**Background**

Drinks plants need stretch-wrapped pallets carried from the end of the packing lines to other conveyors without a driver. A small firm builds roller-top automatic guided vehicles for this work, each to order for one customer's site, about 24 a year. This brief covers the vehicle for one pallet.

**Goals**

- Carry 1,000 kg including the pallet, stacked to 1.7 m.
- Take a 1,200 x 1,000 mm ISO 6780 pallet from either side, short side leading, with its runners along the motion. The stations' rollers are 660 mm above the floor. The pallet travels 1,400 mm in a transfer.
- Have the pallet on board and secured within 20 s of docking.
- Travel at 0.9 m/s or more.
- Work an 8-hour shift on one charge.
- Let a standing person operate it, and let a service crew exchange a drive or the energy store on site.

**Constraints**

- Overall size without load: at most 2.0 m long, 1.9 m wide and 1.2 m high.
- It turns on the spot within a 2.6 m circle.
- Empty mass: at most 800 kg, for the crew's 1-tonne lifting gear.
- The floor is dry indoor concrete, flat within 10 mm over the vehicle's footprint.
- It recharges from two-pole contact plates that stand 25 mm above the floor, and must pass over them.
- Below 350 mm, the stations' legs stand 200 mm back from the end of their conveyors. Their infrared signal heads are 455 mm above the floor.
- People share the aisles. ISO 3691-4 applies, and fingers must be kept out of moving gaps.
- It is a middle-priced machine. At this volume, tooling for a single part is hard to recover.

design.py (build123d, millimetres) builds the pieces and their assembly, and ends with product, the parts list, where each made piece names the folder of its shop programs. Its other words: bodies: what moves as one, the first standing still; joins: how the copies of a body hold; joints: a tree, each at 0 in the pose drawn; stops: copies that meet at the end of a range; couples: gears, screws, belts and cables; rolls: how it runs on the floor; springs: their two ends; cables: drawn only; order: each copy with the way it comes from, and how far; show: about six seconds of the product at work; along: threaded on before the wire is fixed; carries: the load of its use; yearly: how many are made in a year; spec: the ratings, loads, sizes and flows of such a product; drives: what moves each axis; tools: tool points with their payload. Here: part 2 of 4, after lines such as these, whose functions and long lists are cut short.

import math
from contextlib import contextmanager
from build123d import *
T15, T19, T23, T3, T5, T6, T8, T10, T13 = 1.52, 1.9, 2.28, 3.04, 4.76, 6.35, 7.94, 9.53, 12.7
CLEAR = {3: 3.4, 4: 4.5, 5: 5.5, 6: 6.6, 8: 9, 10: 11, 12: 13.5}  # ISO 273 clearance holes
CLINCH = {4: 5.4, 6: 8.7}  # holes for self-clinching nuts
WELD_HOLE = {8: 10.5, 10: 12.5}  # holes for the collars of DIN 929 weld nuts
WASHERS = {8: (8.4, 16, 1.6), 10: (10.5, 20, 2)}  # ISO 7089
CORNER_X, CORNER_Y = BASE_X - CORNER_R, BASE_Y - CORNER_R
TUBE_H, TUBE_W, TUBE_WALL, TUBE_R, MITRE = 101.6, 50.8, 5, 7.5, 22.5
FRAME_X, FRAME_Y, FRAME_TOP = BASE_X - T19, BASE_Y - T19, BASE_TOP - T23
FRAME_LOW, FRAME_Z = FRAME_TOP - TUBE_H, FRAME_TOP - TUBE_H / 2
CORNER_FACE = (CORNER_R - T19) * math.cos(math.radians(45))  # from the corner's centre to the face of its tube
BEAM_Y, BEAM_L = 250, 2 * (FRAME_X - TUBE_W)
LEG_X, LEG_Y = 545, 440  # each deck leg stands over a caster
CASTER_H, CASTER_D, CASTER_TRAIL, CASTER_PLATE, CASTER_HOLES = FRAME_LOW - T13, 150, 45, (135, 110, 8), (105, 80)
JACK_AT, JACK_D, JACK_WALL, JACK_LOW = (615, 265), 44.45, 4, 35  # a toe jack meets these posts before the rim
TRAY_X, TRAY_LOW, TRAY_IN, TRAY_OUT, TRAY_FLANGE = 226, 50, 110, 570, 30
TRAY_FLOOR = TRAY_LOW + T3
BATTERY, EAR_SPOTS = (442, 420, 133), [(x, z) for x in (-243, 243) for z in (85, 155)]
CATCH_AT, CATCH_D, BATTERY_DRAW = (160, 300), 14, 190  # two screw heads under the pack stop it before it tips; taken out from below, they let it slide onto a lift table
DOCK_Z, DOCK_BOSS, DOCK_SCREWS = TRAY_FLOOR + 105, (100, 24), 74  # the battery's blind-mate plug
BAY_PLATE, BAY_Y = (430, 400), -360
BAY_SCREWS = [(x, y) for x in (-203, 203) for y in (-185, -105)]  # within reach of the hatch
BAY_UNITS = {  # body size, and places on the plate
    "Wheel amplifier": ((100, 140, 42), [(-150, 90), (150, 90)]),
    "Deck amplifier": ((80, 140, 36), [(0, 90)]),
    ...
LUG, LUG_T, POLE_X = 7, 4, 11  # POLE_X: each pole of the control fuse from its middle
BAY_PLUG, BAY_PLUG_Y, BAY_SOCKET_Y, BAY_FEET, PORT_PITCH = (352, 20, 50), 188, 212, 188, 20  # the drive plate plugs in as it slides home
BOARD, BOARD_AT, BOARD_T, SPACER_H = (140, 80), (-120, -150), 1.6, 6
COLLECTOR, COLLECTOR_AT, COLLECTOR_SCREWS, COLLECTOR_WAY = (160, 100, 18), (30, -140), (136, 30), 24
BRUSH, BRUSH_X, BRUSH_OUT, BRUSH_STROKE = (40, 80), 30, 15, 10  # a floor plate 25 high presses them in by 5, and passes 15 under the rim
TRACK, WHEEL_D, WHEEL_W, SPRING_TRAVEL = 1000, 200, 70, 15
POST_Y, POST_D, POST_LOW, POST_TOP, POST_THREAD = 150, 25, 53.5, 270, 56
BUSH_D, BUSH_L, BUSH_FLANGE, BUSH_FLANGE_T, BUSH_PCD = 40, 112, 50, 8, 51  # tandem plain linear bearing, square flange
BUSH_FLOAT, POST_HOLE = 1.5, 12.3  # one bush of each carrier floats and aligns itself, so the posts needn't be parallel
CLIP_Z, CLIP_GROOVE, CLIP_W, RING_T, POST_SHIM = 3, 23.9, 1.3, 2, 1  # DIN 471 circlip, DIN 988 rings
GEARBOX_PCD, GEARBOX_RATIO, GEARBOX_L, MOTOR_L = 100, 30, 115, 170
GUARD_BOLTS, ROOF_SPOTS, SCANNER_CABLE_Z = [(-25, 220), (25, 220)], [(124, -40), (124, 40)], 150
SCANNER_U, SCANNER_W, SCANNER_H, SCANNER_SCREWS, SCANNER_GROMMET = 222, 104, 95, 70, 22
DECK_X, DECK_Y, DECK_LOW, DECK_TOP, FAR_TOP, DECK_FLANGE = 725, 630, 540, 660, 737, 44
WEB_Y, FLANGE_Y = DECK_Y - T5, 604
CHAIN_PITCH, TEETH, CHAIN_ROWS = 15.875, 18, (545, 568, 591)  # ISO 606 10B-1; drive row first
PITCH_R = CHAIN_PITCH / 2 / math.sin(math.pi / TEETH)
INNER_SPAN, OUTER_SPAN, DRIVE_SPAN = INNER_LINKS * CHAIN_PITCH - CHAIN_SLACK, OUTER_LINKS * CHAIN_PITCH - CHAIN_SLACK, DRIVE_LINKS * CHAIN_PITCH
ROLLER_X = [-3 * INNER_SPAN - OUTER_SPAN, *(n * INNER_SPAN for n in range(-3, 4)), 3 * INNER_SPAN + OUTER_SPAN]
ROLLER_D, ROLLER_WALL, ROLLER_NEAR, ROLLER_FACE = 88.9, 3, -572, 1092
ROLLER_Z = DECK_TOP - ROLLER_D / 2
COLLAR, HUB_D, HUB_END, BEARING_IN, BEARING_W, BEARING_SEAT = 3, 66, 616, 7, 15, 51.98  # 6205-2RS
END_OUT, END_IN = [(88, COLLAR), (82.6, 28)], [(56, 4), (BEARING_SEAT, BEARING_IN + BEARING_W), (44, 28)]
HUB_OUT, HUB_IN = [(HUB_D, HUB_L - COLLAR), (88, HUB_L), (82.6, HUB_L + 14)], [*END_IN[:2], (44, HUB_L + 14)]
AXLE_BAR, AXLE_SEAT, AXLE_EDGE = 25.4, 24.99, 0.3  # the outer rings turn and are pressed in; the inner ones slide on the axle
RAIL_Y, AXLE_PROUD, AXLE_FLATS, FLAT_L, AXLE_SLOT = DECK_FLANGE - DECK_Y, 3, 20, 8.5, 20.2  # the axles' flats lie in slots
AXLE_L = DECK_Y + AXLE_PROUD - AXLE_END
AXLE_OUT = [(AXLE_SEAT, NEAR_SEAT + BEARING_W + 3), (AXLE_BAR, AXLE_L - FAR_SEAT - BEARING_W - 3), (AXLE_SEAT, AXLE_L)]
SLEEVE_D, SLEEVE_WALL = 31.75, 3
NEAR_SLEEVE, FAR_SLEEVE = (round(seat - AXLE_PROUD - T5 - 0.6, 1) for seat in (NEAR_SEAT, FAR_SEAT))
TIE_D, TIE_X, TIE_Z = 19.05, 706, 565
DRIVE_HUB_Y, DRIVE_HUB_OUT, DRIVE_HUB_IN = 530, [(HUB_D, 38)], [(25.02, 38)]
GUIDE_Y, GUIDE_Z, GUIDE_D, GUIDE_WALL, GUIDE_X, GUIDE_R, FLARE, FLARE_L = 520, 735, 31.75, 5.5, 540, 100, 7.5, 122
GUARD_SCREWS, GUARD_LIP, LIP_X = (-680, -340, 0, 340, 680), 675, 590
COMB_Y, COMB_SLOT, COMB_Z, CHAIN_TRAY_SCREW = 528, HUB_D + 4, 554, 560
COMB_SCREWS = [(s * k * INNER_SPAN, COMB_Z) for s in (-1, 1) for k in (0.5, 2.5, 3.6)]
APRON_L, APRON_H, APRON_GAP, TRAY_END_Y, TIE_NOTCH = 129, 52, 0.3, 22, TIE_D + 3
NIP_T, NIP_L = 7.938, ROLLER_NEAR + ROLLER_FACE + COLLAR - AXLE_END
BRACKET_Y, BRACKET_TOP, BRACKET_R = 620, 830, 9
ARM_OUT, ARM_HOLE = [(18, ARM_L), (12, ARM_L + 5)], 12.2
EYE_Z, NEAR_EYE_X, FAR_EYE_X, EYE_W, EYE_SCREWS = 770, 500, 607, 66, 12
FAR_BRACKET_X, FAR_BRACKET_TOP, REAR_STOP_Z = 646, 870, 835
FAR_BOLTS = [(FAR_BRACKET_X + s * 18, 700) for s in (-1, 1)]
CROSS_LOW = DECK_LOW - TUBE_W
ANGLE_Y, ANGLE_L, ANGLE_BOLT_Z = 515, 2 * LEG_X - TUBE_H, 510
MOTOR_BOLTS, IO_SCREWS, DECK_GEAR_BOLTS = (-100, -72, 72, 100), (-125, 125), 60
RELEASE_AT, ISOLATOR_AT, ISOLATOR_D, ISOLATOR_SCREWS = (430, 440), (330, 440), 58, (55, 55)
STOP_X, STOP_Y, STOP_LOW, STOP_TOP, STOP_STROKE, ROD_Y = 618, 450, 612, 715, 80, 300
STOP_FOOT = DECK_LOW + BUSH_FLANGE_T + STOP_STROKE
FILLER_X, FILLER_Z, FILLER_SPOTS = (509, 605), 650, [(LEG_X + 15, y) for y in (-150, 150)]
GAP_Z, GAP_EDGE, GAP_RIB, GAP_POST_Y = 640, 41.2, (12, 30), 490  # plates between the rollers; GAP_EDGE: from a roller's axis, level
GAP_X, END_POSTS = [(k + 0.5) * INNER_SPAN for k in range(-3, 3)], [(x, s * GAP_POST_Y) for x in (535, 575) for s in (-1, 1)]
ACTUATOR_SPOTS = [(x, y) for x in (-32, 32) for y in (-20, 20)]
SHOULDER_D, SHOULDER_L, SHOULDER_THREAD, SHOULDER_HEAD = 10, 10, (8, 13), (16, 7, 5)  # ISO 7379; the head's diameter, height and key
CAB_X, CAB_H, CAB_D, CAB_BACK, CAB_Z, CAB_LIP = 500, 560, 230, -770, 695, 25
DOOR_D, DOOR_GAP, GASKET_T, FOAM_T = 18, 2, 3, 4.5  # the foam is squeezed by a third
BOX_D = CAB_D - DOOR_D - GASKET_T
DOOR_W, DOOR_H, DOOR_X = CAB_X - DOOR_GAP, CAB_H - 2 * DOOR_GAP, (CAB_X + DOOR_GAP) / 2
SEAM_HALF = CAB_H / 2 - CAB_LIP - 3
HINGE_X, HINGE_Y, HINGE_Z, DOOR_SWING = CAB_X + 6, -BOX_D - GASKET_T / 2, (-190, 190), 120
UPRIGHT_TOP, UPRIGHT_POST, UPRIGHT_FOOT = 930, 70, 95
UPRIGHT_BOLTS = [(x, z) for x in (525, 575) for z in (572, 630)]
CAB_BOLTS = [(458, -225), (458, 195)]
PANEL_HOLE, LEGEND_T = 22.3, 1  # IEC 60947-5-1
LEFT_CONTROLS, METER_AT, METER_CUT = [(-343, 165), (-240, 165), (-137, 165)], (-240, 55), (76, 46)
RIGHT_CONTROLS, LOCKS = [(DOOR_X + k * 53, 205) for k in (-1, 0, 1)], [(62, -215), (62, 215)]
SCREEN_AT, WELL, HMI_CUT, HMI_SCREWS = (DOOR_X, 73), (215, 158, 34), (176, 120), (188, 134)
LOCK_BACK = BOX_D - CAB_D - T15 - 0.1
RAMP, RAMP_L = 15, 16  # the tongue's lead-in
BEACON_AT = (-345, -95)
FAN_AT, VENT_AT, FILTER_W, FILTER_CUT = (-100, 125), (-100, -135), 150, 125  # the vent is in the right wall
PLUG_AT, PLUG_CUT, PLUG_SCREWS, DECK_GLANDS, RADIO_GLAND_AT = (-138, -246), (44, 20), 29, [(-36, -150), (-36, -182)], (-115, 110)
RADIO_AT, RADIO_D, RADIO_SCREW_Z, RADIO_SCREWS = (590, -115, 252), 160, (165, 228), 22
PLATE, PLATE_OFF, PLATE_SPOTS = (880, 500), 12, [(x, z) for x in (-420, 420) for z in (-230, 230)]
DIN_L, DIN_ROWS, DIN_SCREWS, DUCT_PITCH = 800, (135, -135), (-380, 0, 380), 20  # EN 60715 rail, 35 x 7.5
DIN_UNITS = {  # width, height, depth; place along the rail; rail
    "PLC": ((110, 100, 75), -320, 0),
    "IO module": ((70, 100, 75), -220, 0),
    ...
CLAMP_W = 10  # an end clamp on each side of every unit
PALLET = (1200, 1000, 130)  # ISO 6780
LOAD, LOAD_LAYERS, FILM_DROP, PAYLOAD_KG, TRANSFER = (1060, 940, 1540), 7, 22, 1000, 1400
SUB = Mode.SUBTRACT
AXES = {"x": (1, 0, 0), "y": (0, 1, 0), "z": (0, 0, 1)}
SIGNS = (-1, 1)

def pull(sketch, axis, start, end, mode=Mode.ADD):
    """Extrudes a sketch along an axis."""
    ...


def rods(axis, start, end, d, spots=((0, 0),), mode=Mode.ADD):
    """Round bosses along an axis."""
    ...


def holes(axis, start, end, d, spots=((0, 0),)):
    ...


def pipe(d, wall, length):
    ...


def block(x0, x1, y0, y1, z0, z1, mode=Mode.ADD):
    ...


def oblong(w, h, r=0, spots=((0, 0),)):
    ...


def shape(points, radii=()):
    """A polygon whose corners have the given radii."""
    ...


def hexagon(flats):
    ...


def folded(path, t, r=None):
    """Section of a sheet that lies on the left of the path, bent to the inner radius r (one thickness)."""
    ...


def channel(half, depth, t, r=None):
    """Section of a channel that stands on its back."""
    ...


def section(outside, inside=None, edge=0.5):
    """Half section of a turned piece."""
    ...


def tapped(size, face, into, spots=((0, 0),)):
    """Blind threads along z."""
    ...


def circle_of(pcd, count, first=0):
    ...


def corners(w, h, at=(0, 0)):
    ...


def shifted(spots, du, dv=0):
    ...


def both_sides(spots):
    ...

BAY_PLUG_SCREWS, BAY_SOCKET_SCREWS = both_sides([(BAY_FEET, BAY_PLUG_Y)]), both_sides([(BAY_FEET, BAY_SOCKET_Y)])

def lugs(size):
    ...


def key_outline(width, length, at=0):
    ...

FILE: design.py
def make_edge_tie():
    with BuildPart() as tie:
        with BuildSketch():
            Circle(TIE_D / 2)
        extrude(amount=2 * WEB_Y)
        tapped(10, 0, 1)
        tapped(10, 2 * WEB_Y, -1)
    return tie.part


def make_nip_guard():
    """A flat bar, stitch welded on the edge tie: both its edges stand square to the outer roller, under 4 from it."""
    with BuildPart() as guard:
        extrude(oblong(TIE_D, NIP_T), NIP_L)
    return guard.part


def make_gap_filler():
    """Closes the deck between two inner rollers, to 3.5 from each."""
    with BuildPart() as filler:
        extrude(oblong(INNER_SPAN - 2 * GAP_EDGE, ROLLER_FACE, 3, [(0, ROLLER_NEAR + ROLLER_FACE / 2)]), T3)
        holes("z", 0, T3, CLEAR[8], [(0, s * GAP_POST_Y) for s in SIGNS])
    return filler.part


def make_gap_rib():
    """Stitch welded under a gap filler, it runs beside the posts."""
    with BuildPart() as rib:
        block(GAP_RIB[0], GAP_RIB[0] + T5, ROLLER_NEAR, ROLLER_NEAR + ROLLER_FACE, -GAP_RIB[1], 0)
    return rib.part


def end_filler(reach):
    """Closes an outer gap beyond the end of its stop, to 4 from the blade; turned over, it fits the other side."""
    inner, outer, step = ROLLER_X[-2] + GAP_EDGE, ROLLER_X[-1] - GAP_EDGE, FILLER_X[1] - 3
    extrude(shape([(inner, STOP_Y + 9), (step, STOP_Y + 9), (step, STOP_Y + 4), (outer, STOP_Y + 4), (outer, reach), (inner, reach)]), T3 / 2, both=True)
    holes("z", -T3, T3, CLEAR[8], [at for at in END_POSTS if at[1] > 0])


def make_near_end_filler():
    with BuildPart() as filler:
        end_filler(-ROLLER_NEAR)
    return filler.part


def make_far_end_filler():
    with BuildPart() as filler:
        end_filler(ROLLER_NEAR + ROLLER_FACE)
    return filler.part


def make_roller_tube():
    with BuildPart() as tube:
        pipe(ROLLER_D, ROLLER_WALL, ROLLER_FACE)
    return tube.part


def make_roller_end():
    with BuildPart() as end:
        revolve(section(END_OUT, END_IN), Axis.Z)
    return end.part


def make_roller_hub():
    with BuildPart() as hub:
        revolve(section(HUB_OUT, HUB_IN), Axis.Z)
    return hub.part


def make_sprocket():
    """ISO 606 10B-1."""
    seat, flank = 5.15, math.radians(25)
    root, side = -seat * math.sin(flank), seat * math.cos(flank)
    with BuildPart() as sprocket:
        with BuildSketch():
            Circle(PITCH_R + 3.3)
            Circle(HUB_D / 2 + 0.15, mode=SUB)
            with PolarLocations(PITCH_R, TEETH, 90):
                Circle(seat, mode=SUB)
                Polygon((root, -side), (root + 7, -side - 7 * math.tan(flank)), (root + 7, side + 7 * math.tan(flank)), (root, side), align=None, mode=SUB)
        extrude(amount=T8 / 2, both=True)
    return sprocket.part


def make_roller_axle():
    with BuildPart() as axle:
        revolve(section(AXLE_OUT, edge=AXLE_EDGE), Axis.Z)
        for start in (0, AXLE_L - FLAT_L):
            pull(oblong(10, 2 * AXLE_BAR, spots=both_sides([(AXLE_FLATS / 2 + 5, 0)])), "z", start, start + FLAT_L, SUB)
    return axle.part


def make_near_sleeve():
    """Between rail and bearing, it keeps the roller in its place."""
    with BuildPart() as sleeve:
        pipe(SLEEVE_D, SLEEVE_WALL, NEAR_SLEEVE)
    return sleeve.part


def make_far_sleeve():
    with BuildPart() as sleeve:
        pipe(SLEEVE_D, SLEEVE_WALL, FAR_SLEEVE)
    return sleeve.part


def lip_path(end=DECK_X):
    flare = (end - LIP_X) * math.tan(math.radians(FLARE))
    return [(-end, flare), (-LIP_X, 0), (LIP_X, 0), (end, flare)]


def make_chain_guard():
    """Covers the chains."""
    with BuildPart() as guard:
        extrude(shape([*lip_path(), (DECK_X, DECK_Y - GUIDE_Y), (-DECK_X, DECK_Y - GUIDE_Y)]), T5, dir=AXES["z"])
        holes("z", 0, T5, CLEAR[6], [(x, FLANGE_Y - GUIDE_Y) for x in GUARD_SCREWS])
    return guard.part


def make_guard_lip():
    """Stitch welded under the chain guard, it guides the pallet; both ends are flared."""
    with BuildPart() as lip:
        pull(folded(lip_path(), T5), "z", GUARD_LIP - FAR_TOP, 0)
    return lip.part


def make_chain_tray():
    """Closes the chain case below and at both ends; its flared aprons shut the comb's slots under the outer rollers."""
    wide, high, inner = DECK_Y - DECK_FLANGE - 2 - COMB_Y, FAR_TOP - DECK_LOW - 8, LIP_X - 5
    hub, tie = ((x - LIP_X) / math.cos(math.radians(FLARE)) for x in (ROLLER_X[-1], TIE_X))
    with BuildPart() as tray:
        for s in SIGNS:
            flared = Pos(s * LIP_X, APRON_GAP, 0) * Rot(0, 0, s * FLARE)
            face = flared * Plane.XZ.location
            extrude(flared * Plane.YZ.location * folded([(0, APRON_H), (0, 0), (TRAY_END_Y + 2, 0)], T19), APRON_L, dir=flared.x_axis.direction * s)
            for u, z, w in ((hub, ROLLER_Z, COMB_SLOT), (tie, TIE_Z, TIE_NOTCH)):
                extrude(face * key_outline(w, 3 * w, z - DECK_LOW + w).moved(Pos(s * u, 0)), T3, both=True, mode=SUB)
            extrude(face * oblong(2 * TIE_D, 2 * APRON_H, spots=[(s * (tie + TIE_D), TIE_Z - DECK_LOW - TIE_NOTCH / 2 + APRON_H)]), T3, both=True, mode=SUB)
        pull(channel(DECK_X, DECK_TOP - DECK_LOW - 5, T19), "y", TRAY_END_Y, wide)
        pull(folded([(0, ROLLER_Z - DECK_LOW - COMB_SLOT / 2), (0, 0), (wide, 0)], T19), "x", -inner, inner)
        for s in SIGNS:
            block(s * DECK_X, s * (DECK_X - T19), TRAY_END_Y, WEB_Y - COMB_Y - 4, 8, high)
        pull(oblong(2 * PITCH_R + 24, 26, 3, [(0, CHAIN_ROWS[0] + 2 - COMB_Y)]), "z", 0, T19, SUB)
        holes("z", 0, T19, CLEAR[5], both_sides([(LEG_X, CHAIN_TRAY_SCREW - COMB_Y)]))
        holes("y", 0, T19, CLINCH[4], shifted(COMB_SCREWS, 0, -DECK_LOW))
    return tray.part


def make_chain_comb():
    """Drops over the rollers' hubs and keeps fingers out of the chains; its ends are flared to stay behind the lip."""
    low, slant = DECK_LOW + 6, math.cos(math.radians(FLARE))

    def slots(places):
        return oblong(COMB_SLOT, 2 * (ROLLER_Z - DECK_LOW) + COMB_SLOT, COMB_SLOT / 2 - 1, [(x, DECK_LOW) for x in places])

    with BuildPart() as comb:
        pull(folded(lip_path(DECK_X - 4), T19), "z", low, GUARD_LIP - 3)
        pull(slots(ROLLER_X[1:-1]), "y", 0, T19, SUB)
        holes("y", 0, T19, CLEAR[4], COMB_SCREWS)
        for s in SIGNS:
            flared = Pos(s * LIP_X, 0, 0) * Rot(0, 0, s * FLARE) * Plane.XZ.location
            extrude(flared * slots([s * (ROLLER_X[-1] - LIP_X) / slant]), T3, both=True, mode=SUB)
            extrude(flared * oblong(60, 2 * (TIE_Z + 11 - low), spots=[(s * (TIE_X - LIP_X) / slant, low)]), T3, both=True, mode=SUB)
    return comb.part


def guide_path():
    """Centre line of the guide rail: its tip, the end of the bend and the end of the straight."""
    a = math.radians(FLARE)
    bend = (GUIDE_X + GUIDE_R * math.sin(a), -GUIDE_R * (1 - math.cos(a)))
    return (bend[0] + FLARE_L * math.cos(a), bend[1] - FLARE_L * math.sin(a)), bend, (GUIDE_X, 0)


def make_guide_rail():
    tip, bend, straight = guide_path()
    left = [(-x, y) for x, y in (tip, bend, straight)]
    with BuildPart() as rail:
        with BuildLine() as line:
            Line(left[0], left[1])
            RadiusArc(left[1], left[2], GUIDE_R)
            Line(left[2], straight)
            RadiusArc(straight, bend, GUIDE_R)
            Line(bend, tip)
        with BuildSketch(Plane(line.line @ 0, z_dir=line.line % 0)):
            Circle(GUIDE_D / 2)
            Circle(GUIDE_D / 2 - GUIDE_WALL, mode=SUB)
        sweep()
        holes("y", -GUIDE_D, 0, ARM_HOLE, both_sides([(NEAR_EYE_X, 0)]))
    return rail.part


def make_guide_arm():
    with BuildPart() as arm:
        revolve(section(ARM_OUT), Axis.Z)
        tapped(8, 0, 1)
    return arm.part


def make_near_bracket():
    eye, flat = EYE_Z - DECK_TOP, EYE_W / 2 - 2 * T6
    with BuildPart() as bracket:
        pull(channel(flat + BRACKET_R + T6, 30, T6, BRACKET_R), "z", 0, eye - 18)
        block(-flat, flat, 0, T6, 0, BRACKET_TOP - DECK_TOP)
        holes("y", 0, T6, CLEAR[8], [(0, GUIDE_Z - DECK_TOP)])
        holes("y", 0, T6, CLEAR[4], both_sides([(EYE_SCREWS, eye)]))
    return bracket.part


def make_far_bracket():
    low = FAR_BOLTS[0][1] - 20
    with BuildPart() as bracket:
        with BuildSketch():
            add(oblong(EYE_W, FAR_BRACKET_TOP - low, 8, [(FAR_BRACKET_X, (FAR_BRACKET_TOP + low) / 2)]))
            add(oblong(44, 32, 4, [(FAR_EYE_X, EYE_Z)]))
        extrude(amount=T5)
        holes("z", 0, T5, CLEAR[6], FAR_BOLTS)
        holes("z", 0, T5, CLEAR[4], [(FAR_EYE_X + s * EYE_SCREWS, EYE_Z) for s in SIGNS])
        holes("z", 0, T5, PANEL_HOLE, [(FAR_BRACKET_X, REAR_STOP_Z)])
    return bracket.part


# ---------------------------------------------------------------- cabinet
def upright():
    """Stands the cabinet off the near frame; drawn for the right side."""
    low = CAB_Z - CAB_H / 2
    pull(folded([(CAB_X - 65, CAB_BACK), (CAB_X, CAB_BACK), (CAB_X, -DECK_Y - T5), (CAB_X + UPRIGHT_FOOT, -DECK_Y - T5)], T5), "z", low, UPRIGHT_TOP)
    block(0, DECK_X, CAB_BACK + UPRIGHT_POST, -DECK_Y, DECK_TOP - 5, UPRIGHT_TOP, SUB)
    block(0, DECK_X, -DECK_Y - 2 * T5, -DECK_Y, low, DECK_LOW + 5, SUB)
    holes("y", -DECK_Y - T5, -DECK_Y, CLEAR[10], UPRIGHT_BOLTS)
    holes("y", CAB_BACK, CAB_BACK + T5, WELD_HOLE[8], shifted(CAB_BOLTS, 0, CAB_Z))


def make_right_upright():
    with BuildPart() as right:
        upright()
    return right.part


def make_left_upright():
    with BuildPart() as left:
        upright()
        mirror(about=Plane.YZ, mode=Mode.REPLACE)
    return left.part


def make_cabinet_shell():
    """Back, roof and floor, with a lip for the doors."""
    h = CAB_H / 2
    with BuildPart() as shell:
        pull(folded([(-BOX_D, CAB_LIP - h), (-BOX_D, -h), (0, -h), (0, h), (-BOX_D, h), (-BOX_D, h - CAB_LIP)], T15), "x", T15 - CAB_X, CAB_X - T15)
        holes("y", -T15, 0, CLEAR[8], both_sides(CAB_BOLTS))
        holes("y", -T15, 0, 8.7, PLATE_SPOTS)
        holes("z", h - T15, h, PANEL_HOLE, [BEACON_AT])
    return shell.part


def cabinet_wall(side):
    """A side wall at x = 0, with its lip turned in."""
    half, path = CAB_H / 2 - CAB_LIP - 0.5, [(-side * CAB_LIP, -BOX_D), (0, -BOX_D), (0, 10 - BOX_D)]
    pull(oblong(BOX_D - 2 * T15, CAB_H, 2, [(T15 - BOX_D / 2, 0)]), "x", 0, -side * T15)
    pull(folded(path[::side], T15), "z", -half, half)


def make_left_wall():
    with BuildPart() as wall:
        cabinet_wall(-1)
        pull(oblong(FILTER_CUT, FILTER_CUT, spots=[FAN_AT]), "x", 0, T15, SUB)
        pull(oblong(*PLUG_CUT, 2, [PLUG_AT]), "x", 0, T15, SUB)
        holes("x", 0, T15, CLEAR[4], shifted(both_sides([(PLUG_SCREWS, 0)]), *PLUG_AT))
        holes("x", 0, T15, 16.3, DECK_GLANDS)
    return wall.part


RADIO_SPOTS = [(RADIO_AT[1] + s * RADIO_SCREWS, z) for s in SIGNS for z in RADIO_SCREW_Z]


def make_right_wall():
    with BuildPart() as wall:
        cabinet_wall(1)
        pull(oblong(FILTER_CUT, FILTER_CUT, spots=[VENT_AT]), "x", -T15, 0, SUB)
        holes("x", -T15, 0, CLINCH[6], RADIO_SPOTS)
        holes("x", -T15, 0, 16.3, [RADIO_GLAND_AT])
    return wall.part


def make_door_gasket():
    """Closed-cell foam under the doors' edges."""
    with BuildPart() as gasket:
        with BuildSketch():
            RectangleRounded(2 * CAB_X - 1, CAB_H - 3, 3)
            RectangleRounded(2 * CAB_X - 36, CAB_H - 36, 3, mode=SUB)
        extrude(amount=FOAM_T)
    return gasket.part


def make_seam_gasket():
    """Seals the seam between the doors."""
    with BuildPart() as gasket:
        extrude(oblong(9, 2 * SEAM_HALF), FOAM_T)
    return gasket.part


def pan(w, h, depth, t):
    """A tray on z = 0 with four walls; its corners, which are filled with sealant before painting, are drawn open."""
    pull(channel(w / 2, depth, t), "y", 2 * t - h / 2, h / 2 - 2 * t)
    pull(channel(h / 2, depth, t), "x", 2 * t - w / 2, w / 2 - 2 * t)


def on_door(spots, side):
    """Places on the cabinet's front, on a door that lies face down."""
    return [(x - side * DOOR_X, -z) for x, z in spots]


def make_left_door():
    """Its tongue lies behind the right door, which so keeps it shut."""
    w, h, back = DOOR_W / 2, DOOR_H / 2, DOOR_D + GASKET_T
    with BuildPart() as door:
        pull(channel(h, DOOR_D, T15), "x", 2 * T15 - w, w - 2 * T15)
        pull(folded([(-w, DOOR_D), (-w, 0), (0, 0)], T15), "y", 2 * T15 - h, h - 2 * T15)
        pull(folded([(0, 0), (w, 0), (w, back), (w + 12, back)], T15), "y", -SEAM_HALF, SEAM_HALF)
        holes("z", 0, T15, PANEL_HOLE, on_door(LEFT_CONTROLS, -1))
        pull(oblong(*METER_CUT, spots=on_door([METER_AT], -1)), "z", 0, T15, SUB)
    return door.part


def make_right_door():
    with BuildPart() as door:
        pan(DOOR_W, DOOR_H, DOOR_D, T15)
        holes("z", 0, T15, PANEL_HOLE, on_door(RIGHT_CONTROLS + LOCKS, 1))
        pull(oblong(WELL[0] - 2 * T15, WELL[1] - 2 * T15, 2, on_door([SCREEN_AT], 1)), "z", 0, T15, SUB)
    return door.part


def make_screen_well():
    """Sinks the touchscreen behind the door's face."""
    with BuildPart() as well:
        pan(*WELL, T15)
        pull(oblong(*HMI_CUT, 2), "z", 0, T15, SUB)
        holes("z", 0, T15, CLEAR[4], corners(*HMI_SCREWS))
    return well.part


def make_lock_tongue():
    """A quarter turn brings it behind the cabinet's lip; its bent wing goes first and draws the door onto the gasket."""
    a = math.radians(RAMP)
    with BuildPart() as tongue:
        extrude(shape([(-50, -10), (12, -10), (12, 10), (-50, 10)], [8, 8, 8]), T3, dir=AXES["z"])
        pull(folded([(0, 0), (11, 0), (11 + RAMP_L * math.cos(a), -RAMP_L * math.sin(a))], T3), "x", -50, -26)
        pull(oblong(8.2, 8.2), "z", 0, T3, SUB)
    return tongue.part


DIN_SPOTS = [(x, y) for x in DIN_SCREWS for y in (0, *DIN_ROWS)]


def make_mounting_plate():
    with BuildPart() as plate:
        with BuildSketch():
            RectangleRounded(*PLATE, 6)
        extrude(amount=T3)
        holes("z", 0, T3, CLEAR[6], PLATE_SPOTS)
        holes("z", 0, T3, CLINCH[4], DIN_SPOTS)
    return plate.part


def make_radio_bracket():
    out, drop = RADIO_AT[0] - CAB_X, RADIO_SCREW_Z[0] - RADIO_AT[2]
    with BuildPart() as bracket:
        pull(folded([(out + 35, 0), (0, 0), (0, drop - 15)], T5), "y", -36, 36)
        holes("x", 0, T5, CLEAR[6], shifted(RADIO_SPOTS, -RADIO_AT[1], -RADIO_AT[2]))
        holes("z", -T5, 0, CLEAR[4], [(out, s * RADIO_SCREWS) for s in SIGNS])
        holes("z", -T5, 0, 18, [(out - 30, 0)])
    return bracket.part


# ---------------------------------------------------------------- standard parts
SOCKET_HEADS = {3: (5.5, 2.5), 4: (7, 3), 5: (8.5, 4), 6: (10, 5), 8: (13, 6), 10: (16, 8)}  # diameter, key
BUTTON_HEADS = {3: (5.7, 1.65, 2), 4: (7.6, 2.2, 2.5), 5: (9.5, 2.75, 3), 6: (10.5, 3.3, 4), 8: (14, 4.4, 5)}  # diameter, height, key
HEX_HEADS = {8: (13, 5.3), 10: (16, 6.4), 12: (18, 7.5)}  # flats, height


def shank(d, length):
    lead = min(0.12 * d, 0.6)
    revolve(Plane.XZ * shape([(0, 0), (0, -length), (d / 2 - lead, -length), (d / 2, lead - length), (d / 2, 0)]), Axis.Z)


def make_cap_screw(d, length):
    head, key = SOCKET_HEADS[d]
    with BuildPart() as screw:
        shank(d, length)
        revolve(Plane.XZ * shape([(0, 0), (head / 2, 0), (head / 2, 0.9 * d), (0.45 * head, d), (0, d)]), Axis.Z)
        pull(hexagon(key), "z", 0.45 * d, d, SUB)
    return screw.part


def make_button_screw(d, length):
    head, high, key = BUTTON_HEADS[d]
    with BuildPart() as screw:
        shank(d, length)
        revolve(Plane.XZ * shape([(0, 0), (head / 2, 0), (head / 2, 0.15 * high), (0.45 * head, 0.4 * high), (0.62 * key, high), (0, high)]), Axis.Z)
        pull(hexagon(key), "z", 0.4 * high, high, SUB)
    return screw.part


def make_bolt(d, length):
    flats, high = HEX_HEADS[d]
    with BuildPart() as bolt:
        shank(d, length)
        pull(hexagon(flats), "z", 0, high)
    return bolt.part


def make_shoulder_screw():
    """Its shoulder seats on z = 0."""
    head, high, key = SHOULDER_HEAD
    top = SHOULDER_L + high
    with BuildPart() as screw:
        shank(*SHOULDER_THREAD)
        rods("z", 0, SHOULDER_L, SHOULDER_D)
        rods("z", SHOULDER_L, top, head)
        pull(hexagon(key), "z", top - high / 2, top, SUB)
    return screw.part


def make_nut(d, flats, high):
    with BuildPart() as nut:
        extrude(hexagon(flats), high)
        holes("z", 0, high, d)
    return nut.part


def make_ring(bore, outside, width, edge=0.0):
    """A washer, shim, seal, stand-off or bearing ring."""
    with BuildPart() as ring:
        rods("z", 0, width, outside)
        holes("z", 0, width, bore)
        if edge:
            chamfer(ring.edges().filter_by(GeomType.CIRCLE), edge)
    return ring.part


def make_clinch_nut(d, body, high):
    with BuildPart() as nut:
        rods("z", 0, high, body)
        rods("z", -0.9, 0, CLINCH[d])
        holes("z", -0.9, high, d)
    return nut.part


def make_circlip():
    with BuildPart() as clip:
        rods("z", 0, 1.2, 28.6, [(0, 0.8)])
        pull(oblong(12, 5, 2, [(0, -13.4)]), "z", 0, 1.2)
        holes("z", 0, 1.2, CLIP_GROOVE)
        holes("z", 0, 1.2, 2, both_sides([(3.4, -13.7)]))
        block(-1, 1, -20, 0, 0, 1.2, SUB)
    return clip.part


def make_key(width, high, length):
    with BuildPart() as key:
        pull(key_outline(width, length), "y", 0, high)
    return key.part


BOARD_SPACER, FILLER_POST, GAP_POST = (3, 5.5, SPACER_H, 5, 5), (8, 13, FILLER_Z - DECK_LOW, 10, 16), (8, 13, GAP_Z - DECK_LOW, 10, 16)


def make_spacer(d, flats, high, stud, deep):
    """A hexagon spacer with a stud below and a thread above."""
    with BuildPart() as spacer:
        extrude(hexagon(flats), high)
        rods("z", -stud, 0, d)
        holes("z", high - deep, high, d)
    return spacer.part


def make_grommet(hole, sheet):
    lip = round(1.12 * hole)
    with BuildPart() as grommet:
        revolve(section([(lip, 2), (hole, 2 + sheet), (lip, 4 + sheet)], [(hole - 6, 4 + sheet)]), Axis.Z)
    return grommet.part


def make_tube_plug():
    with BuildPart() as plug:
        revolve(section([(GUIDE_D, 4), (GUIDE_D - 2 * GUIDE_WALL + 0.2, 16)], edge=1), Axis.Z)
    return plug.part


def make_gland():
    with BuildPart() as gland:
        rods("z", -8, 0, 16)
        pull(hexagon(19), "z", 0, 3.5)
        revolve(Plane.XZ * shape([(0, 3.5), (7.6, 3.5), (7.6, 5.5), (10.6, 5.5), (10.6, 19), (10, 20), (7.6, 25), (0, 25)]), Axis.Z)
        holes("z", -8, 25, 8)
    return gland.part


def flanged_bush(bore):
    """Its flange lies on z = 0 to 8, its body rises from it."""
    extrude(oblong(BUSH_FLANGE, BUSH_FLANGE, 6), BUSH_FLANGE_T)
    revolve(section([(BUSH_D, BUSH_L)]), Axis.Z)
    holes("z", 0, BUSH_L, bore)
    holes("z", 0, BUSH_FLANGE_T, CLEAR[5], circle_of(BUSH_PCD, 4, 45))
    holes("z", 0, 5.1, 9, circle_of(BUSH_PCD, 4, 45))


def make_linear_bearing():
    with BuildPart() as bearing:
        flanged_bush(POST_D + 0.06)
    return bearing.part


def make_floating_bush():
    """Its short liner rocks, and floats along y; it is drawn as a land with an oblong bore."""
    with BuildPart() as bush:
        flanged_bush(POST_D + 5)
        rods("z", BUSH_L / 2 - 3, BUSH_L / 2 + 3, BUSH_D - 2)
        pull(key_outline(POST_D + 0.1, POST_D + 2 * BUSH_FLOAT), "z", 0, BUSH_L, SUB)
    return bush.part


def make_chain(links, span):
    """A loop round two sprockets that stand span apart along x, with so many links in each run; its slack is drawn straight."""
    wrap = circle_of(2 * PITCH_R, TEETH, -90)[: TEETH // 2]
    half = shifted(wrap, span / 2) + [(span / 2 - k * span / links, PITCH_R) for k in range(links)]
    pins = half + [(-x, -y) for x, y in half]
    with BuildSketch() as plates:
        SlotCenterToCenter(span, 2 * PITCH_R + 10)
        SlotCenterToCenter(span, 2 * PITCH_R - 10, mode=SUB)
        with Locations(*pins):
            Circle(7.2)
    with BuildPart() as chain:
        for s in SIGNS:
            pull(plates.sketch, "z", s * 4.8, s * 8.3)
        rods("z", -4.8, 4.8, 10.16, pins)
    return chain.part


# ---------------------------------------------------------------- bought running gear
def make_caster_top():
    with BuildPart() as top:
        pull(oblong(*CASTER_PLATE[:2], 10), "z", -CASTER_PLATE[2], 0)
        rods("z", -15, 0, 96)
        rods("z", -27, 0, 24)
        holes("z", -15, 0, CLEAR[10], corners(*CASTER_HOLES))
    return top.part


def make_caster_fork():
    axle = CASTER_D / 2 - CASTER_H
    with BuildPart() as fork:
        rods("z", -27, -15, 100)
        holes("z", -27, -15, 24.1)
        for s in SIGNS:
            pull(shape([(-24, -21), (24, -21), (CASTER_TRAIL + 28, axle - 18), (CASTER_TRAIL - 22, axle - 18)], [0, 0, 16, 16]), "x", s * 37, s * 43)
        rods("x", -44, 44, 20, [(CASTER_TRAIL, axle)])
    return fork.part


def make_caster_wheel():
    with BuildPart() as wheel:
        revolve(section([(CASTER_D, 32), (50, 40), (CASTER_D, 72)], [(20.1, 72)], edge=2), Axis.Z)
    return wheel.part


def make_wheel_core():
    with BuildPart() as core:
        revolve(section([(WHEEL_D - 30, WHEEL_W)], [(30.01, WHEEL_W)]), Axis.Z)
        revolve(Plane.XZ * oblong(42, 50, 6, [(51, 0), (51, WHEEL_W)]), Axis.Z, mode=SUB)
        block(-4, 4, 0, 18.3, 0, WHEEL_W, SUB)
    return core.part


def make_wheel_tyre():
    with BuildPart() as tyre:
        revolve(Plane.XZ * shape([(WHEEL_D / 2 - 15, 0), (WHEEL_D / 2, 0), (WHEEL_D / 2, WHEEL_W), (WHEEL_D / 2 - 15, WHEEL_W)], [0, 4, 4]), Axis.Z)
    return tyre.part


def make_wheel_gearbox():
    """Flange on z = 0 with its pilot below; the motor's flange at the far end."""
    with BuildPart() as case:
        extrude(oblong(90, 90, 8), 10)
        revolve(Plane.XZ * shape([(0, -4), (39, -4), (40, -3), (40, 0), (42, 0), (42, GEARBOX_L), (0, GEARBOX_L)]), Axis.Z)
        pull(oblong(80, 80, 8), "z", GEARBOX_L - 22, GEARBOX_L)
        holes("z", -4, GEARBOX_L, 45.2)
        holes("z", 59.9, 90.1, 66.4)
        holes("z", 0, 10, CLEAR[6], circle_of(GEARBOX_PCD, 4, 45))
    return case.part


def make_gearbox_output():
    """Hollow shaft 30 H7 with a DIN 6885 keyway."""
    with BuildPart() as output:
        rods("z", -4, 90, 45)
        rods("z", 60, 90, 66)
        holes("z", 68, 90, 19.4)
        holes("z", -4, 57, 30.01)
        block(-4, 4, 0, 18.3, -4, 57, SUB)
    return output.part


def make_wheel_motor():
    """Stator, then brake and encoder, with the power and the feedback socket on top."""
    with BuildPart() as motor:
        extrude(oblong(80, 80, 8), 10)
        pull(oblong(80, 80, 22), "z", 10, MOTOR_L - 26)
        rods("z", 0, MOTOR_L, 68)
        block(-12, 12, 30, 58, 96, 124)
        block(-9, 9, 30, 52, MOTOR_L - 22, MOTOR_L - 4)
        holes("z", 0, 95, 45.2)
        holes("z", 0, MOTOR_L - 12, 15.1)
    return motor.part


def make_wheel_rotor():
    with BuildPart() as rotor:
        revolve(section([(19, 58), (44, 134), (15, MOTOR_L + 31)]), Axis.Z)
    return rotor.part


def make_deck_gearbox():
    """Mounting face on z = 0, the output toward +z."""
    with BuildPart() as case:
        pull(oblong(100, 124, 12, [(0, 6)]), "z", -86, 0)
        rods("z", 0, 4, 50)
        pull(oblong(60, 60, 6, [(32, -43)]), "x", 45, 66)
        holes("z", -60, 4, 30.1)
        holes("z", -16, 0, 8, corners(DECK_GEAR_BOLTS, DECK_GEAR_BOLTS))
    return case.part


def make_deck_motor():
    with BuildPart() as motor:
        pull(oblong(60, 60, 12, [(32, -43)]), "x", 66, 196)
        rods("x", 196, 222, 54, [(32, -43)])
        block(160, 184, -16, 5, -55, -31)
    return motor.part


DECK_SHOULDER = DRIVE_HUB_Y - ANGLE_Y


def make_deck_output():
    with BuildPart() as output:
        rods("z", -60, DECK_SHOULDER, 30)
        rods("z", 0, DECK_SHOULDER + 36, 25)
        holes("z", DECK_SHOULDER + 10, DECK_SHOULDER + 36, 12)
        pull(key_outline(8, 28, DECK_SHOULDER + 18), "x", 8.5, 13, SUB)
    return output.part


def make_actuator():
    """Front flange on z = 0; screw tube, motor and gear case hang below."""
    with BuildPart() as case:
        pull(oblong(84, 60, 6), "z", -8, 0)
        pull(oblong(44, 44, 8), "z", -145, 0)
        rods("z", -145, -45, 42, [(0, 48)])
        pull(oblong(46, 96, 14, [(0, 24)]), "z", -172, -140)
        holes("z", -135, 0, 16.1)
        holes("z", -8, 0, CLEAR[5], ACTUATOR_SPOTS)
    return case.part


def make_actuator_rod():
    with BuildPart() as rod:
        rods("z", CROSS_LOW - STOP_FOOT - 40, 0, 16)
        holes("z", -18, 0, 8)
    return rod.part

# ---------------------------------------------------------------- bought electrics
def make_battery():
    """Slides in on its tray, and plugs in with its inner end; the handles leave 38 for the fingers."""
    w, length, h = BATTERY
    with BuildPart() as pack:
        pull(oblong(w, h, 4, [(0, h / 2)]), "y", -length, 0)
        block(-255, 255, 0, 2, 12, h - 8)
        pull(oblong(120, 40, spots=[(0, DOCK_Z - TRAY_FLOOR)]), "y", -length - 18, -length)
        for s in SIGNS:
            block(s * 70, s * 200, 2, 46, 34, 50)
            block(s * 78, s * 192, 2, 40, 34, 50, SUB)
        holes("z", 0, 14, 8, both_sides([(CATCH_AT[0], CATCH_AT[1] - TRAY_OUT)]))
        holes("y", 0, 2, CLEAR[6], shifted(EAR_SPOTS, 0, -TRAY_FLOOR))
    return pack.part


def make_battery_socket():
    """Its contacts float by 2 each way; its leads leave by the boss behind."""
    with BuildPart() as socket:
        extrude(oblong(132, 52, 4), 32)
        extrude(oblong(2 * DOCK_SCREWS + 16, 24, 4), 5)
        pull(oblong(*DOCK_BOSS, 8), "z", -10, 0)
        pull(oblong(124, 44), "z", TRAY_OUT - BATTERY[1] - 18 - TRAY_IN, 32, SUB)
        holes("z", 0, 5, CLEAR[4], both_sides([(DOCK_SCREWS, 0)]))
    return socket.part


def make_bay_unit(name):
    """A unit on two lugs: power parts have two studs a pole on top, the others a row of sockets."""
    w, length, h = size = BAY_UNITS[name][0]
    with BuildPart() as unit:
        extrude(oblong(w, length + 4 * LUG, 4), LUG_T)
        extrude(oblong(w, length, 20 if name == "Sounder" else 4), h)
        if name == "Control fuse":
            rods("z", h, h + 10, 10, corners(2 * POLE_X, 36))
        elif name in ("Contactor", "Main fuse", "Bus bar", "Precharge resistor"):
            rods("z", h, h + 10, 12, [(0, s * 18) for s in SIGNS])
        elif name != "Sounder":
            pull(oblong(w - 16, 12, spots=[(0, s * (length / 2 - 12)) for s in SIGNS]), "z", h, h + 10)
        if "amplifier" in name:
            pull(oblong(4, length - 50, spots=[(x, 0) for x in range(-30, 31, 10)]), "z", h - 8, h, SUB)
        holes("z", 0, LUG_T, CLEAR[4], lugs(size))
    return unit.part


def docking_half(low, screw):
    """A half of the drive plate's connector, on two feet; its leads leave at the top."""
    w, deep, h = BAY_PLUG
    pull(oblong(w, deep, 3), "z", low, h)
    pull(oblong(2 * BAY_FEET + 20, deep, 3), "z", low, low + LUG_T)
    holes("z", low, low + LUG_T, CLEAR[screw], both_sides([(BAY_FEET, 0)]))


def make_bay_plug():
    """Its nose is tapered to find the socket."""
    w, deep, h = BAY_PLUG
    with BuildPart() as half:
        docking_half(0, 4)
        pull(oblong(w - 16, h - 20, 4, [(0, h / 2)]), "y", 0, deep + 7)
        chamfer(half.faces().sort_by(Axis.Y)[-1].edges(), 2)
    return half.part


def make_bay_socket():
    """Stands on the tray, one plate's thickness lower than the plug; its contacts float by 2 each way."""
    w, deep, h = BAY_PLUG
    with BuildPart() as half:
        docking_half(-T6, 6)
        pull(oblong(w - 12, h - 16, 4, [(0, h / 2)]), "y", -deep, 4, SUB)
    return half.part


def make_collector():
    """Guides two brushes, whose springs are inside it; the leads leave by the boss on top."""
    w, length, h = COLLECTOR
    pockets = both_sides([(BRUSH_X, 0)])
    with BuildPart() as collector:
        pull(oblong(w, length, 6), "z", -h, 0)
        rods("z", 0, T6 + 4, COLLECTOR_WAY - 1)
        pull(oblong(BRUSH[0] + 0.2, BRUSH[1] + 0.2, spots=pockets), "z", -h, 2 - h, SUB)
        pull(oblong(BRUSH[0] + 5.2, BRUSH[1] + 5.2, spots=pockets), "z", 2 - h, 5 - h + BRUSH_STROKE, SUB)
        holes("z", -h, 0, CLEAR[4], corners(*COLLECTOR_SCREWS))
        holes("z", -h, -6, 8, corners(*COLLECTOR_SCREWS))
    return collector.part


def make_brush():
    """Ramped at both ends, it rides up on the floor plate."""
    (w, length), top, low = BRUSH, 2 - COLLECTOR[2], -COLLECTOR[2] - BRUSH_OUT
    half = [(length / 2 - 17, low), (length / 2, low + BRUSH_STROKE), (length / 2, top)]
    with BuildPart() as brush:
        pull(shape(half + [(-y, z) for y, z in half[::-1]]), "x", -w / 2, w / 2)
        pull(oblong(w + 5, length + 5), "z", top, top + 3)
    return brush.part


def make_scanner():
    with BuildPart() as scanner:
        extrude(oblong(SCANNER_W, SCANNER_W, 20), SCANNER_H)
        block(-SCANNER_W / 2 - 12, -SCANNER_W / 2 + 2, -20, 20, SCANNER_H - 34, SCANNER_H)
        holes("z", 0, 10, 5, corners(SCANNER_SCREWS, SCANNER_SCREWS))
    return scanner.part


def make_scanner_window():
    """The scan plane lies 13 above its lower edge, 175 above the floor."""
    with BuildPart() as window:
        revolve(Plane.XZ * shape(shifted([(0, 0), (44, 0), (51, 54), (51, 68), (0, 68)], 0, SCANNER_H), [0, 0, 0, 4]), Axis.Z)
    return window.part


def make_sensor(w, h, depth, screws):
    """A photocell or an optical link: two threads behind, a window in front."""
    with BuildPart() as sensor:
        extrude(oblong(w, h, 3), depth)
        pull(oblong(w - 14, h / 2, 3), "z", depth - 1, depth, SUB)
        holes("z", 0, 12, 4, both_sides([(screws, 0)]))
    return sensor.part


IO_PORTS = range(-99, 100, 18)


def make_io_module():
    """Twelve M12 sockets point down."""
    with BuildPart() as module:
        extrude(oblong(270, 40, 6), 6)
        extrude(oblong(228, 40, 3), 28)
        rods("y", -30, -20, 14, [(x, 14) for x in IO_PORTS])
        holes("z", 0, 6, CLEAR[5], [(x, 0) for x in IO_SCREWS])
    return module.part


def barrel():
    """The M22 barrel of a panel fitting; the contact block, which clips on after the nut, is drawn as its tail."""
    rods("z", -16, 0, 22)
    pull(oblong(18, 10, 2), "z", -45, -16)


def make_push_button():
    with BuildPart() as button:
        barrel()
        revolve(section([(30, 9), (22, 12)], edge=1), Axis.Z)
    return button.part


def make_selector():
    """With its legend plate."""
    with BuildPart() as selector:
        barrel()
        extrude(oblong(32, 50, 3, [(0, 6)]), 2)
        revolve(section([(30, 12)], edge=1), Axis.Z)
        pull(oblong(8, 28, 3), "z", 12, 26)
    return selector.part


def make_legend_plate():
    """Lies under a fitting's bezel, and carries its label above it."""
    with BuildPart() as plate:
        rods("z", 0, LEGEND_T, 30)
        extrude(oblong(30, 34, 2, [(0, 17)]), LEGEND_T)
        pull(oblong(30, 13, 2, [(0, 27.5)]), "z", 0, 2.5)
        holes("z", 0, LEGEND_T, PANEL_HOLE)
    return plate.part


def make_release_socket():
    """Takes the lead of a 24 V hand pack, whose button holds the wheel brakes off for towing; drawn with its cap on."""
    with BuildPart() as socket:
        barrel()
        revolve(section([(30, 4), (26, 10)], edge=1), Axis.Z)
    return socket.part


def make_pilot_lamp():
    with BuildPart() as lamp:
        barrel()
        revolve(Plane.XZ * shape([(0, 0), (15, 0), (15, 14), (0, 14)], [0, 0, 7]), Axis.Z)
    return lamp.part


def make_emergency_stop():
    with BuildPart() as stop:
        barrel()
        revolve(Plane.XZ * shape([(0, 0), (15, 0), (15, 12), (11, 12), (11, 22), (20, 22), (20, 36), (0, 36)], [0] * 6 + [7]), Axis.Z)
    return stop.part


def make_isolator():
    """Flange and handle in front, the body with two M10 studs behind."""
    with BuildPart() as isolator:
        extrude(oblong(72, 72, 8), 10)
        rods("z", 10, 18, 50)
        pull(oblong(14, 56, 5), "z", 18, 36)
        rods("z", -45, 0, ISOLATOR_D)
        rods("z", -58, -45, 10, both_sides([(14, 0)]))
        holes("z", 0, 9, 4, corners(*ISOLATOR_SCREWS))
    return isolator.part


def make_beacon_base():
    with BuildPart() as base:
        barrel()
        revolve(section([(72, 20)], edge=2), Axis.Z)
    return base.part


def make_beacon_lens():
    with BuildPart() as lens:
        revolve(Plane.XZ * shape([(0, 20), (37, 20), (35, 100), (0, 100)], [0, 0, 10]), Axis.Z)
    return lens.part


def spring_tabs(w, h, depth):
    """A body through a rectangular cut-out, caught behind the sheet by two sprung tabs."""
    pull(oblong(w - 0.6, h - 0.6), "z", -depth, 0)
    for s in SIGNS:
        block(s * (w / 2 - 3.5), s * (w / 2 - 1.5), -10, 10, -depth + 2, 0, SUB)
        pull(shape([(s * (w / 2 - 0.5), -T15), (s * (w / 2 + 0.5), -T15), (s * (w / 2 - 0.5), -T15 - 5)]), "y", -8, 8)


def make_meter():
    with BuildPart() as meter:
        spring_tabs(*METER_CUT, 30)
        extrude(oblong(METER_CUT[0] + 12, METER_CUT[1] + 14, 4), 5)
        pull(oblong(54, 32), "z", 4, 5, SUB)
    return meter.part


def make_glass(w, h):
    with BuildPart() as glass:
        extrude(oblong(w, h), 1)
    return glass.part


def make_filter(depth):
    """A filter under a hood that is open below; the deep one has the fan behind it."""
    with BuildPart() as grille:
        spring_tabs(FILTER_CUT, FILTER_CUT, depth)
        extrude(oblong(FILTER_W, FILTER_W, 8), 20)
        chamfer(grille.faces().sort_by(Axis.Z)[-1].edges(), 3)
        holes("z", -depth, 9, FILTER_CUT - 12)
        block(-FILTER_CUT / 2, FILTER_CUT / 2, -FILTER_W / 2, FILTER_CUT / 2, 3, 16, SUB)
    return grille.part


def make_touchscreen():
    with BuildPart() as screen:
        extrude(oblong(202, 147, 4), 8)
        pull(oblong(HMI_CUT[0] - 1, HMI_CUT[1] - 1, 3), "z", -28, 0)
        pull(oblong(154, 90), "z", 7, 8, SUB)
        holes("z", 0, 7, 4, corners(*HMI_SCREWS))
    return screen.part


def make_harness_plug():
    """Bulkhead socket with its hood."""
    with BuildPart() as plug:
        extrude(oblong(72, 36, 4), 16)
        pull(oblong(60, 34, 8), "z", 16, 52)
        pull(oblong(PLUG_CUT[0] - 2, PLUG_CUT[1] - 2, 2), "z", -12, 0)
        holes("z", 0, 9, 4, both_sides([(PLUG_SCREWS, 0)]))
    return plug.part


def make_radio():
    with BuildPart() as radio:
        revolve(Plane.XZ * shape([(0, 0), (RADIO_D / 2, 0), (RADIO_D / 2, 24), (RADIO_D / 4, 36), (0, 36)], [0, 4, 12, 60]), Axis.Z)
        holes("z", 0, 9, 4, [(0, s * RADIO_SCREWS) for s in SIGNS])
    return radio.part


def sector(r, z0, z1, first, arc, mode=Mode.ADD):
    revolve(Plane.XZ.rotated((0, 0, first)) * oblong(r, z1 - z0, spots=[(r / 2, (z0 + z1) / 2)]), Axis.Z, arc, mode=mode)


HINGE_DOG = (360 - DOOR_SWING) / 2


def make_hinge_pin(side):
    """Lower half of a lift-off hinge, welded to the wall; a dog on each knuckle ends the swing."""
    with BuildPart() as half:
        rods("z", -30, -2, 11)
        sector(5.5, -2, 1.8, 0, HINGE_DOG)
        rods("z", -2, 16, 5)
        block(-6, -3, 0, 18, -30, -4)
        if side < 0:
            mirror(about=Plane.YZ, mode=Mode.REPLACE)
    return half.part


def make_hinge_eye(side):
    with BuildPart() as half:
        rods("z", 2, 30, 11)
        sector(5.5, -2, 2, HINGE_DOG, HINGE_DOG)
        block(-6, -3, -16, 0, 4, 30)
        holes("z", -2, 18, 5.2)
        if side < 0:
            mirror(about=Plane.YZ, mode=Mode.REPLACE)
    return half.part


def make_lock_body():
    with BuildPart() as body:
        rods("z", -18, 0, 22)
        revolve(section([(28, 4)], edge=1), Axis.Z)
        sector(11, -21, -18, 180, 135)
        holes("z", -21, 4, 12.1)
    return body.part


def make_lock_spindle():
    with BuildPart() as spindle:
        rods("z", LOCK_BACK, 3, 12)
        sector(11, LOCK_BACK, -18, 45, 135)
        pull(oblong(8, 8), "z", LOCK_BACK - T3 + 0.2, LOCK_BACK)
        block(-1, 1, -5, 5, 0, 3, SUB)
        holes("z", LOCK_BACK - T3, LOCK_BACK + 9, 5)
    return spindle.part


def make_din_rail():
    with BuildPart() as rail:
        pull(folded([(-17.5, 6.5), (-13.5, 6.5), (-13.5, 0), (13.5, 0), (13.5, 6.5), (17.5, 6.5)], 1, 0.5), "x", -DIN_L / 2, DIN_L / 2)
        holes("z", 0, 1, CLEAR[4], [(x, 0) for x in DIN_SCREWS])
    return rail.part


def make_duct():
    with BuildPart() as duct:
        pull(channel(20, 60, 1.5), "x", -DIN_L / 2 - 10, DIN_L / 2 + 10)
        pull(oblong(9, 52, spots=[(x, 34) for x in range(-DIN_L // 2, DIN_L // 2 + 1, DUCT_PITCH)]), "y", -20, 20, SUB)
        holes("z", 0, 1.5, CLEAR[4], [(x, 0) for x in DIN_SCREWS])
    return duct.part


def rail_hooks(w):
    for s in SIGNS:
        pull(shape([(s * 17.6, 7.5), (s * 17.6, 6.5), (s * 17, 6.5), (s * 17.6, 3), (s * 19, 3), (s * 19, 7.5)]), "x", -w / 2, w / 2)


def make_din_unit(name):
    """A unit that clips on the rail, with its terminal rows above and below."""
    w, h, depth = DIN_UNITS[name][0]
    with BuildPart() as unit:
        pull(oblong(w, h, 2), "z", 7.5, depth)
        pull(oblong(w, 24, spots=[(0, s * h / 2) for s in SIGNS]), "z", max(depth - 18, 45), depth + 9, SUB)
        pull(oblong(w - 14, h / 4, 2), "z", depth - 1, depth, SUB)
        rail_hooks(w - 6)
    return unit.part


def make_end_clamp():
    """Its screw, sunk in the top, draws its hooks tight under the rail's edges."""
    with BuildPart() as clamp:
        pull(oblong(CLAMP_W, 46, 1), "z", 7.5, 35)
        holes("z", 28, 35, 6)
        rail_hooks(CLAMP_W - 2)
    return clamp.part


# ---------------------------------------------------------------- what it carries
def make_pallet():
    length, w, h = PALLET
    with BuildPart() as pallet:
        extrude(oblong(length, w, 10), h)
        pull(oblong(330, 76, spots=both_sides([(215, 60)])), "x", -length / 2, length / 2, SUB)
        pull(oblong(380, 76, spots=both_sides([(260, 60)])), "y", -w / 2, w / 2, SUB)
        pull(oblong(380, 330, spots=corners(520, 430)), "z", 0, 30, SUB)
    return pallet.part


def make_load():
    """Layers of cases under stretch film, which grips the pallet's top boards."""
    length, w, h = LOAD
    layer = h / LOAD_LAYERS
    rows = [(-FILM_DROP, PALLET[0] + 6, PALLET[1] + 6), (0, PALLET[0] + 6, PALLET[1] + 6), (90, length, w)]
    for k in range(1, LOAD_LAYERS):
        rows += [(k * layer - 35, length, w), (k * layer - 10, length - 24, w - 24), (k * layer + 20, length, w)]
    rows += [(h - 15, length, w), (h, length - 20, w - 20)]
    with BuildPart() as load:
        loft([Plane.XY.offset(z) * oblong(x, y, 45 if z > 0 else 12) for z, x, y in rows], ruled=True)
        pull(oblong(PALLET[0] + 1, PALLET[1] + 1, 10), "z", -FILM_DROP, 0, SUB)
    return load.part


# ---------------------------------------------------------------- where each copy goes, and in which order
PLACES, BODIES, JOINS, JOINTS, STOPS, COUPLES, SPRINGS, DRIVES, ROLLING, SCREWS = {}, {"chassis": []}, [], [], [], [], [], [], [], {}
STEPS = [[]]
X, Y, Z, HOME = Vector(1, 0, 0), Vector(0, 1, 0), Vector(0, 0, 1), Location()
SIDES = {"right": HOME, "left": Rot(0, 0, 180)}  # the base is the same after half a turn
CORNERS = {"scanner": Pos(CORNER_X, -CORNER_Y) * Rot(0, 0, -45), "lamp": Pos(CORNER_X, CORNER_Y) * Rot(0, 0, 45)}
CABINET = Pos(0, CAB_BACK, CAB_Z)


def facing(origin, way):
    """A place with its z along way and, if that is level, its y upward."""
    return Plane(origin, Z.cross(way) if abs(way.Z) < 0.5 else X, way).location


def spot(frame, *point):
    return [round(v, 3) for v in (frame * Pos(*point)).position]


def toward(frame, way):
    return [round(v, 6) for v in (frame * Pos(way)).position - frame.position]


def copies(piece, places, body="chassis"):
    """Notes where copies of a piece stand, and gives their names."""
    known = PLACES.setdefault(piece, [])
    names = [f"{piece}-{len(known) + k + 1}" for k in range(len(places))]
    known += places
    BODIES.setdefault(body, []).extend(names)
    return names


def put(names, way, travel, **more):
    STEPS[-1].append({"put": names, "from": list(way), "travel": travel, **more})
    return names


def fit(piece, place, way=Z, travel=120, body="chassis", **more):
    """Fits one copy, which comes from way as seen in its own place."""
    return put(copies(piece, [place], body), toward(place, way), travel, **more)[0]


def fit_unit(place, way, travel, *parts):
    """Fits a bought unit: its parts as (piece, place in the unit, body)."""
    return put([copies(piece, [place * at], body)[0] for piece, at, body in parts], toward(place, way), travel)


def screws(kind, d, length, face, spots, body="chassis", travel=None, then=None, washers=False):
    """Screws whose heads bear on the plane face; then(spot) gives further moves on the way out of a tight place."""
    screw = f"{kind} M{d}x{length}"
    SCREWS[screw] = ({"Cap screw": "ISO4762", "Button screw": "ISO7380", "Bolt": "ISO4017"}[kind], d, length)
    stack = [(f"Washer M{d}", 0), (screw, WASHERS[d][2])] if washers else [(screw, 0)]
    for piece, z in stack:
        names = copies(piece, [face * Pos(*at, z) for at in spots], body)
        if then:
            STEPS[-1] += [{"put": [name], "path": [toward(face, move) for move in (Z * (length + 2), *then(Vector(*at)))]} for name, at in zip(names, spots)]
        else:
            put(names, toward(face, Z), travel or length + 2)
    return names


def nuts(piece, sheet, face, spots):
    """Weld nuts or clinch nuts on a sheet's far face."""
    join("weld" if "Weld" in piece else "press", sheet, *put(copies(piece, [face * Pos(*at) for at in spots]), toward(face, Z), 10))


def fit_along(piece, place, *path):
    """Fits one copy by several moves, which lead from its place outward."""
    STEPS[-1].append({"put": copies(piece, [place]), "path": [list(move) for move in path]})


def fit_inside(piece, place, travel):
    """A nut that comes in through the cabinet's open front."""
    fit_along(piece, place, toward(place, -Z * travel), -Y * CAB_D)


def join(how, first, *others):
    JOINS.extend([first, other, how] for other in others)
    return first


def joint(name, kind, on, moves, frame, axis=Z, **more):
    JOINTS.append({"name": name, "type": kind, "on": on, "moves": moves, "at": spot(frame, 0, 0, 0), "axis": toward(frame, axis), **more})


def stop(name, at, *between):
    STOPS.append({"joint": name, "at": at, "between": between})


@contextmanager
def aside(name, *path, **more):
    """Builds a group on the bench, then brings it in; the path leads from its place outward."""
    STEPS.append([])
    yield
    steps, moves = STEPS.pop(), [Vector(*move) for move in path]
    way = {"path": [list(move) for move in moves]} if len(moves) > 1 else {"from": list(moves[0].normalized()), "travel": moves[0].length}
    STEPS[-1] += [{"group": name, "steps": steps}, {"put": ["@" + name], **way, **more}]


def panel_fitting(piece, face, sheet, body="chassis", legend=False):
    if legend:
        fit("Legend plate", face, Z, 10, body)
    fit(piece, face * Pos(0, 0, LEGEND_T if legend else 0), Z, 50, body)
    fit("Ring nut", face * Pos(0, 0, -sheet - 6), -Z, 45, body)


DOCK = facing((0, TRAY_IN, DOCK_Z), Y)


def weld_chassis():
    """MIG welded in a fixture."""
    ring = []
    for side, turn in SIDES.items():
        ring.append(fit("End rail", turn * Pos(0, TUBE_W / 2 - FRAME_Y, FRAME_Z)))
        with aside(f"{side} corner", Z * 120):
            corner = turn * CORNERS["scanner"]
            ring.append(fit("Corner rail", corner * Pos(CORNER_FACE - TUBE_W / 2, 0, FRAME_Z) * Rot(0, 0, 90)))
            for v, z in GUARD_BOLTS:
                join("weld", ring[-1], fit("Weld nut M8", corner * facing((CORNER_FACE - TUBE_WALL, v, z), -X), X * math.copysign(1, -v), 60))
            join("weld", ring[-1], fit("Scanner lug", corner * facing((CORNER_FACE - T10, 0, 0), X), -Y, 20))
        ring.append(fit("Side rail", turn * Pos(FRAME_X - TUBE_W / 2, 0, FRAME_Z) * Rot(0, 0, 90)))
        ring.append(fit("Corner rail", turn * CORNERS["lamp"] * Pos(CORNER_FACE - TUBE_W / 2, 0, FRAME_Z) * Rot(0, 0, 90)))
    for first, second in zip(ring, ring[1:] + ring[:1]):
        join("weld", first, second)
    ends, sides = {-1: ring[0], 1: ring[4]}, {1: ring[2], -1: ring[6]}
    beams = {s: join("weld", fit("Cross beam", Pos(0, s * BEAM_Y, FRAME_Z)), *sides.values()) for s in SIGNS}
    for i in SIGNS:
        for j in SIGNS:
            flip = Rot(0, 180 * (i < 0), 0) * Rot(180 * (j < 0), 0, 0)
            join("weld", fit("Deck pad", Pos(i * LEG_X, j * LEG_Y, FRAME_TOP - T13 / 2) * flip, Z * i * j, 30), sides[i], ends[j], beams[j])
            plate = join("weld", fit("Caster plate", Pos(i * LEG_X, j * LEG_Y, FRAME_LOW - T13 / 2) * flip, -Z * i * j, 30), sides[i], ends[j], beams[j])
            join("weld", fit("Jack post", Pos(i * JACK_AT[0], j * JACK_AT[1], JACK_LOW), -Z, 20), plate)
            bracket = join("weld", fit("Post bracket", Pos(i * TRACK / 2, j * POST_Y, POST_LOW) * Rot(0, 0, 90 - 90 * j), Z, 260), beams[j])
            join("weld", fit("Post gusset", facing((i * TRACK / 2, j * (BEAM_Y - TUBE_W / 2), CASTER_H), X * j), -Y, 120), bracket, plate)
    trays = {j: join("weld", fit("Bay tray", Pos(0, 0, TRAY_LOW) * Rot(0, 0, 90 - 90 * j), -Z, 150), beams[j], ends[j]) for j in SIGNS}
    join("weld", fit("Socket plate", DOCK * Pos(0, 0, -T5), -Z, 20), trays[1])
    nuts("Clinch nut M6", trays[1], facing((0, TRAY_OUT - T3, 0), -Y), EAR_SPOTS)
    nuts("Clinch nut M6", trays[-1], Pos(0, BAY_Y, TRAY_LOW) * Rot(0, 180, 0), BAY_SCREWS + BAY_SOCKET_SCREWS)


def fit_casters():
    for n, (x, y) in enumerate(corners(2 * LEG_X, 2 * LEG_Y), 1):
        top, axle = Pos(x, y, CASTER_H), facing((-36, CASTER_TRAIL, CASTER_D / 2 - CASTER_H), X)
        *_, wheel = fit_unit(top, -Z, 150, ("Caster top", HOME, "chassis"), ("Caster fork", HOME, f"fork {n}"), ("Caster wheel", axle, f"caster wheel {n}"))
        screws("Cap screw", 10, 20, top * facing((0, 0, -CASTER_PLATE[2]), -Z), corners(*CASTER_HOLES), travel=CASTER_H)
        joint(f"swivel {n}", "hinge", "chassis", f"fork {n}", top)
        joint(f"caster {n}", "hinge", f"fork {n}", f"caster wheel {n}", top * axle * Pos(0, 0, 36))
        ROLLING.append([f"caster {n}", wheel])
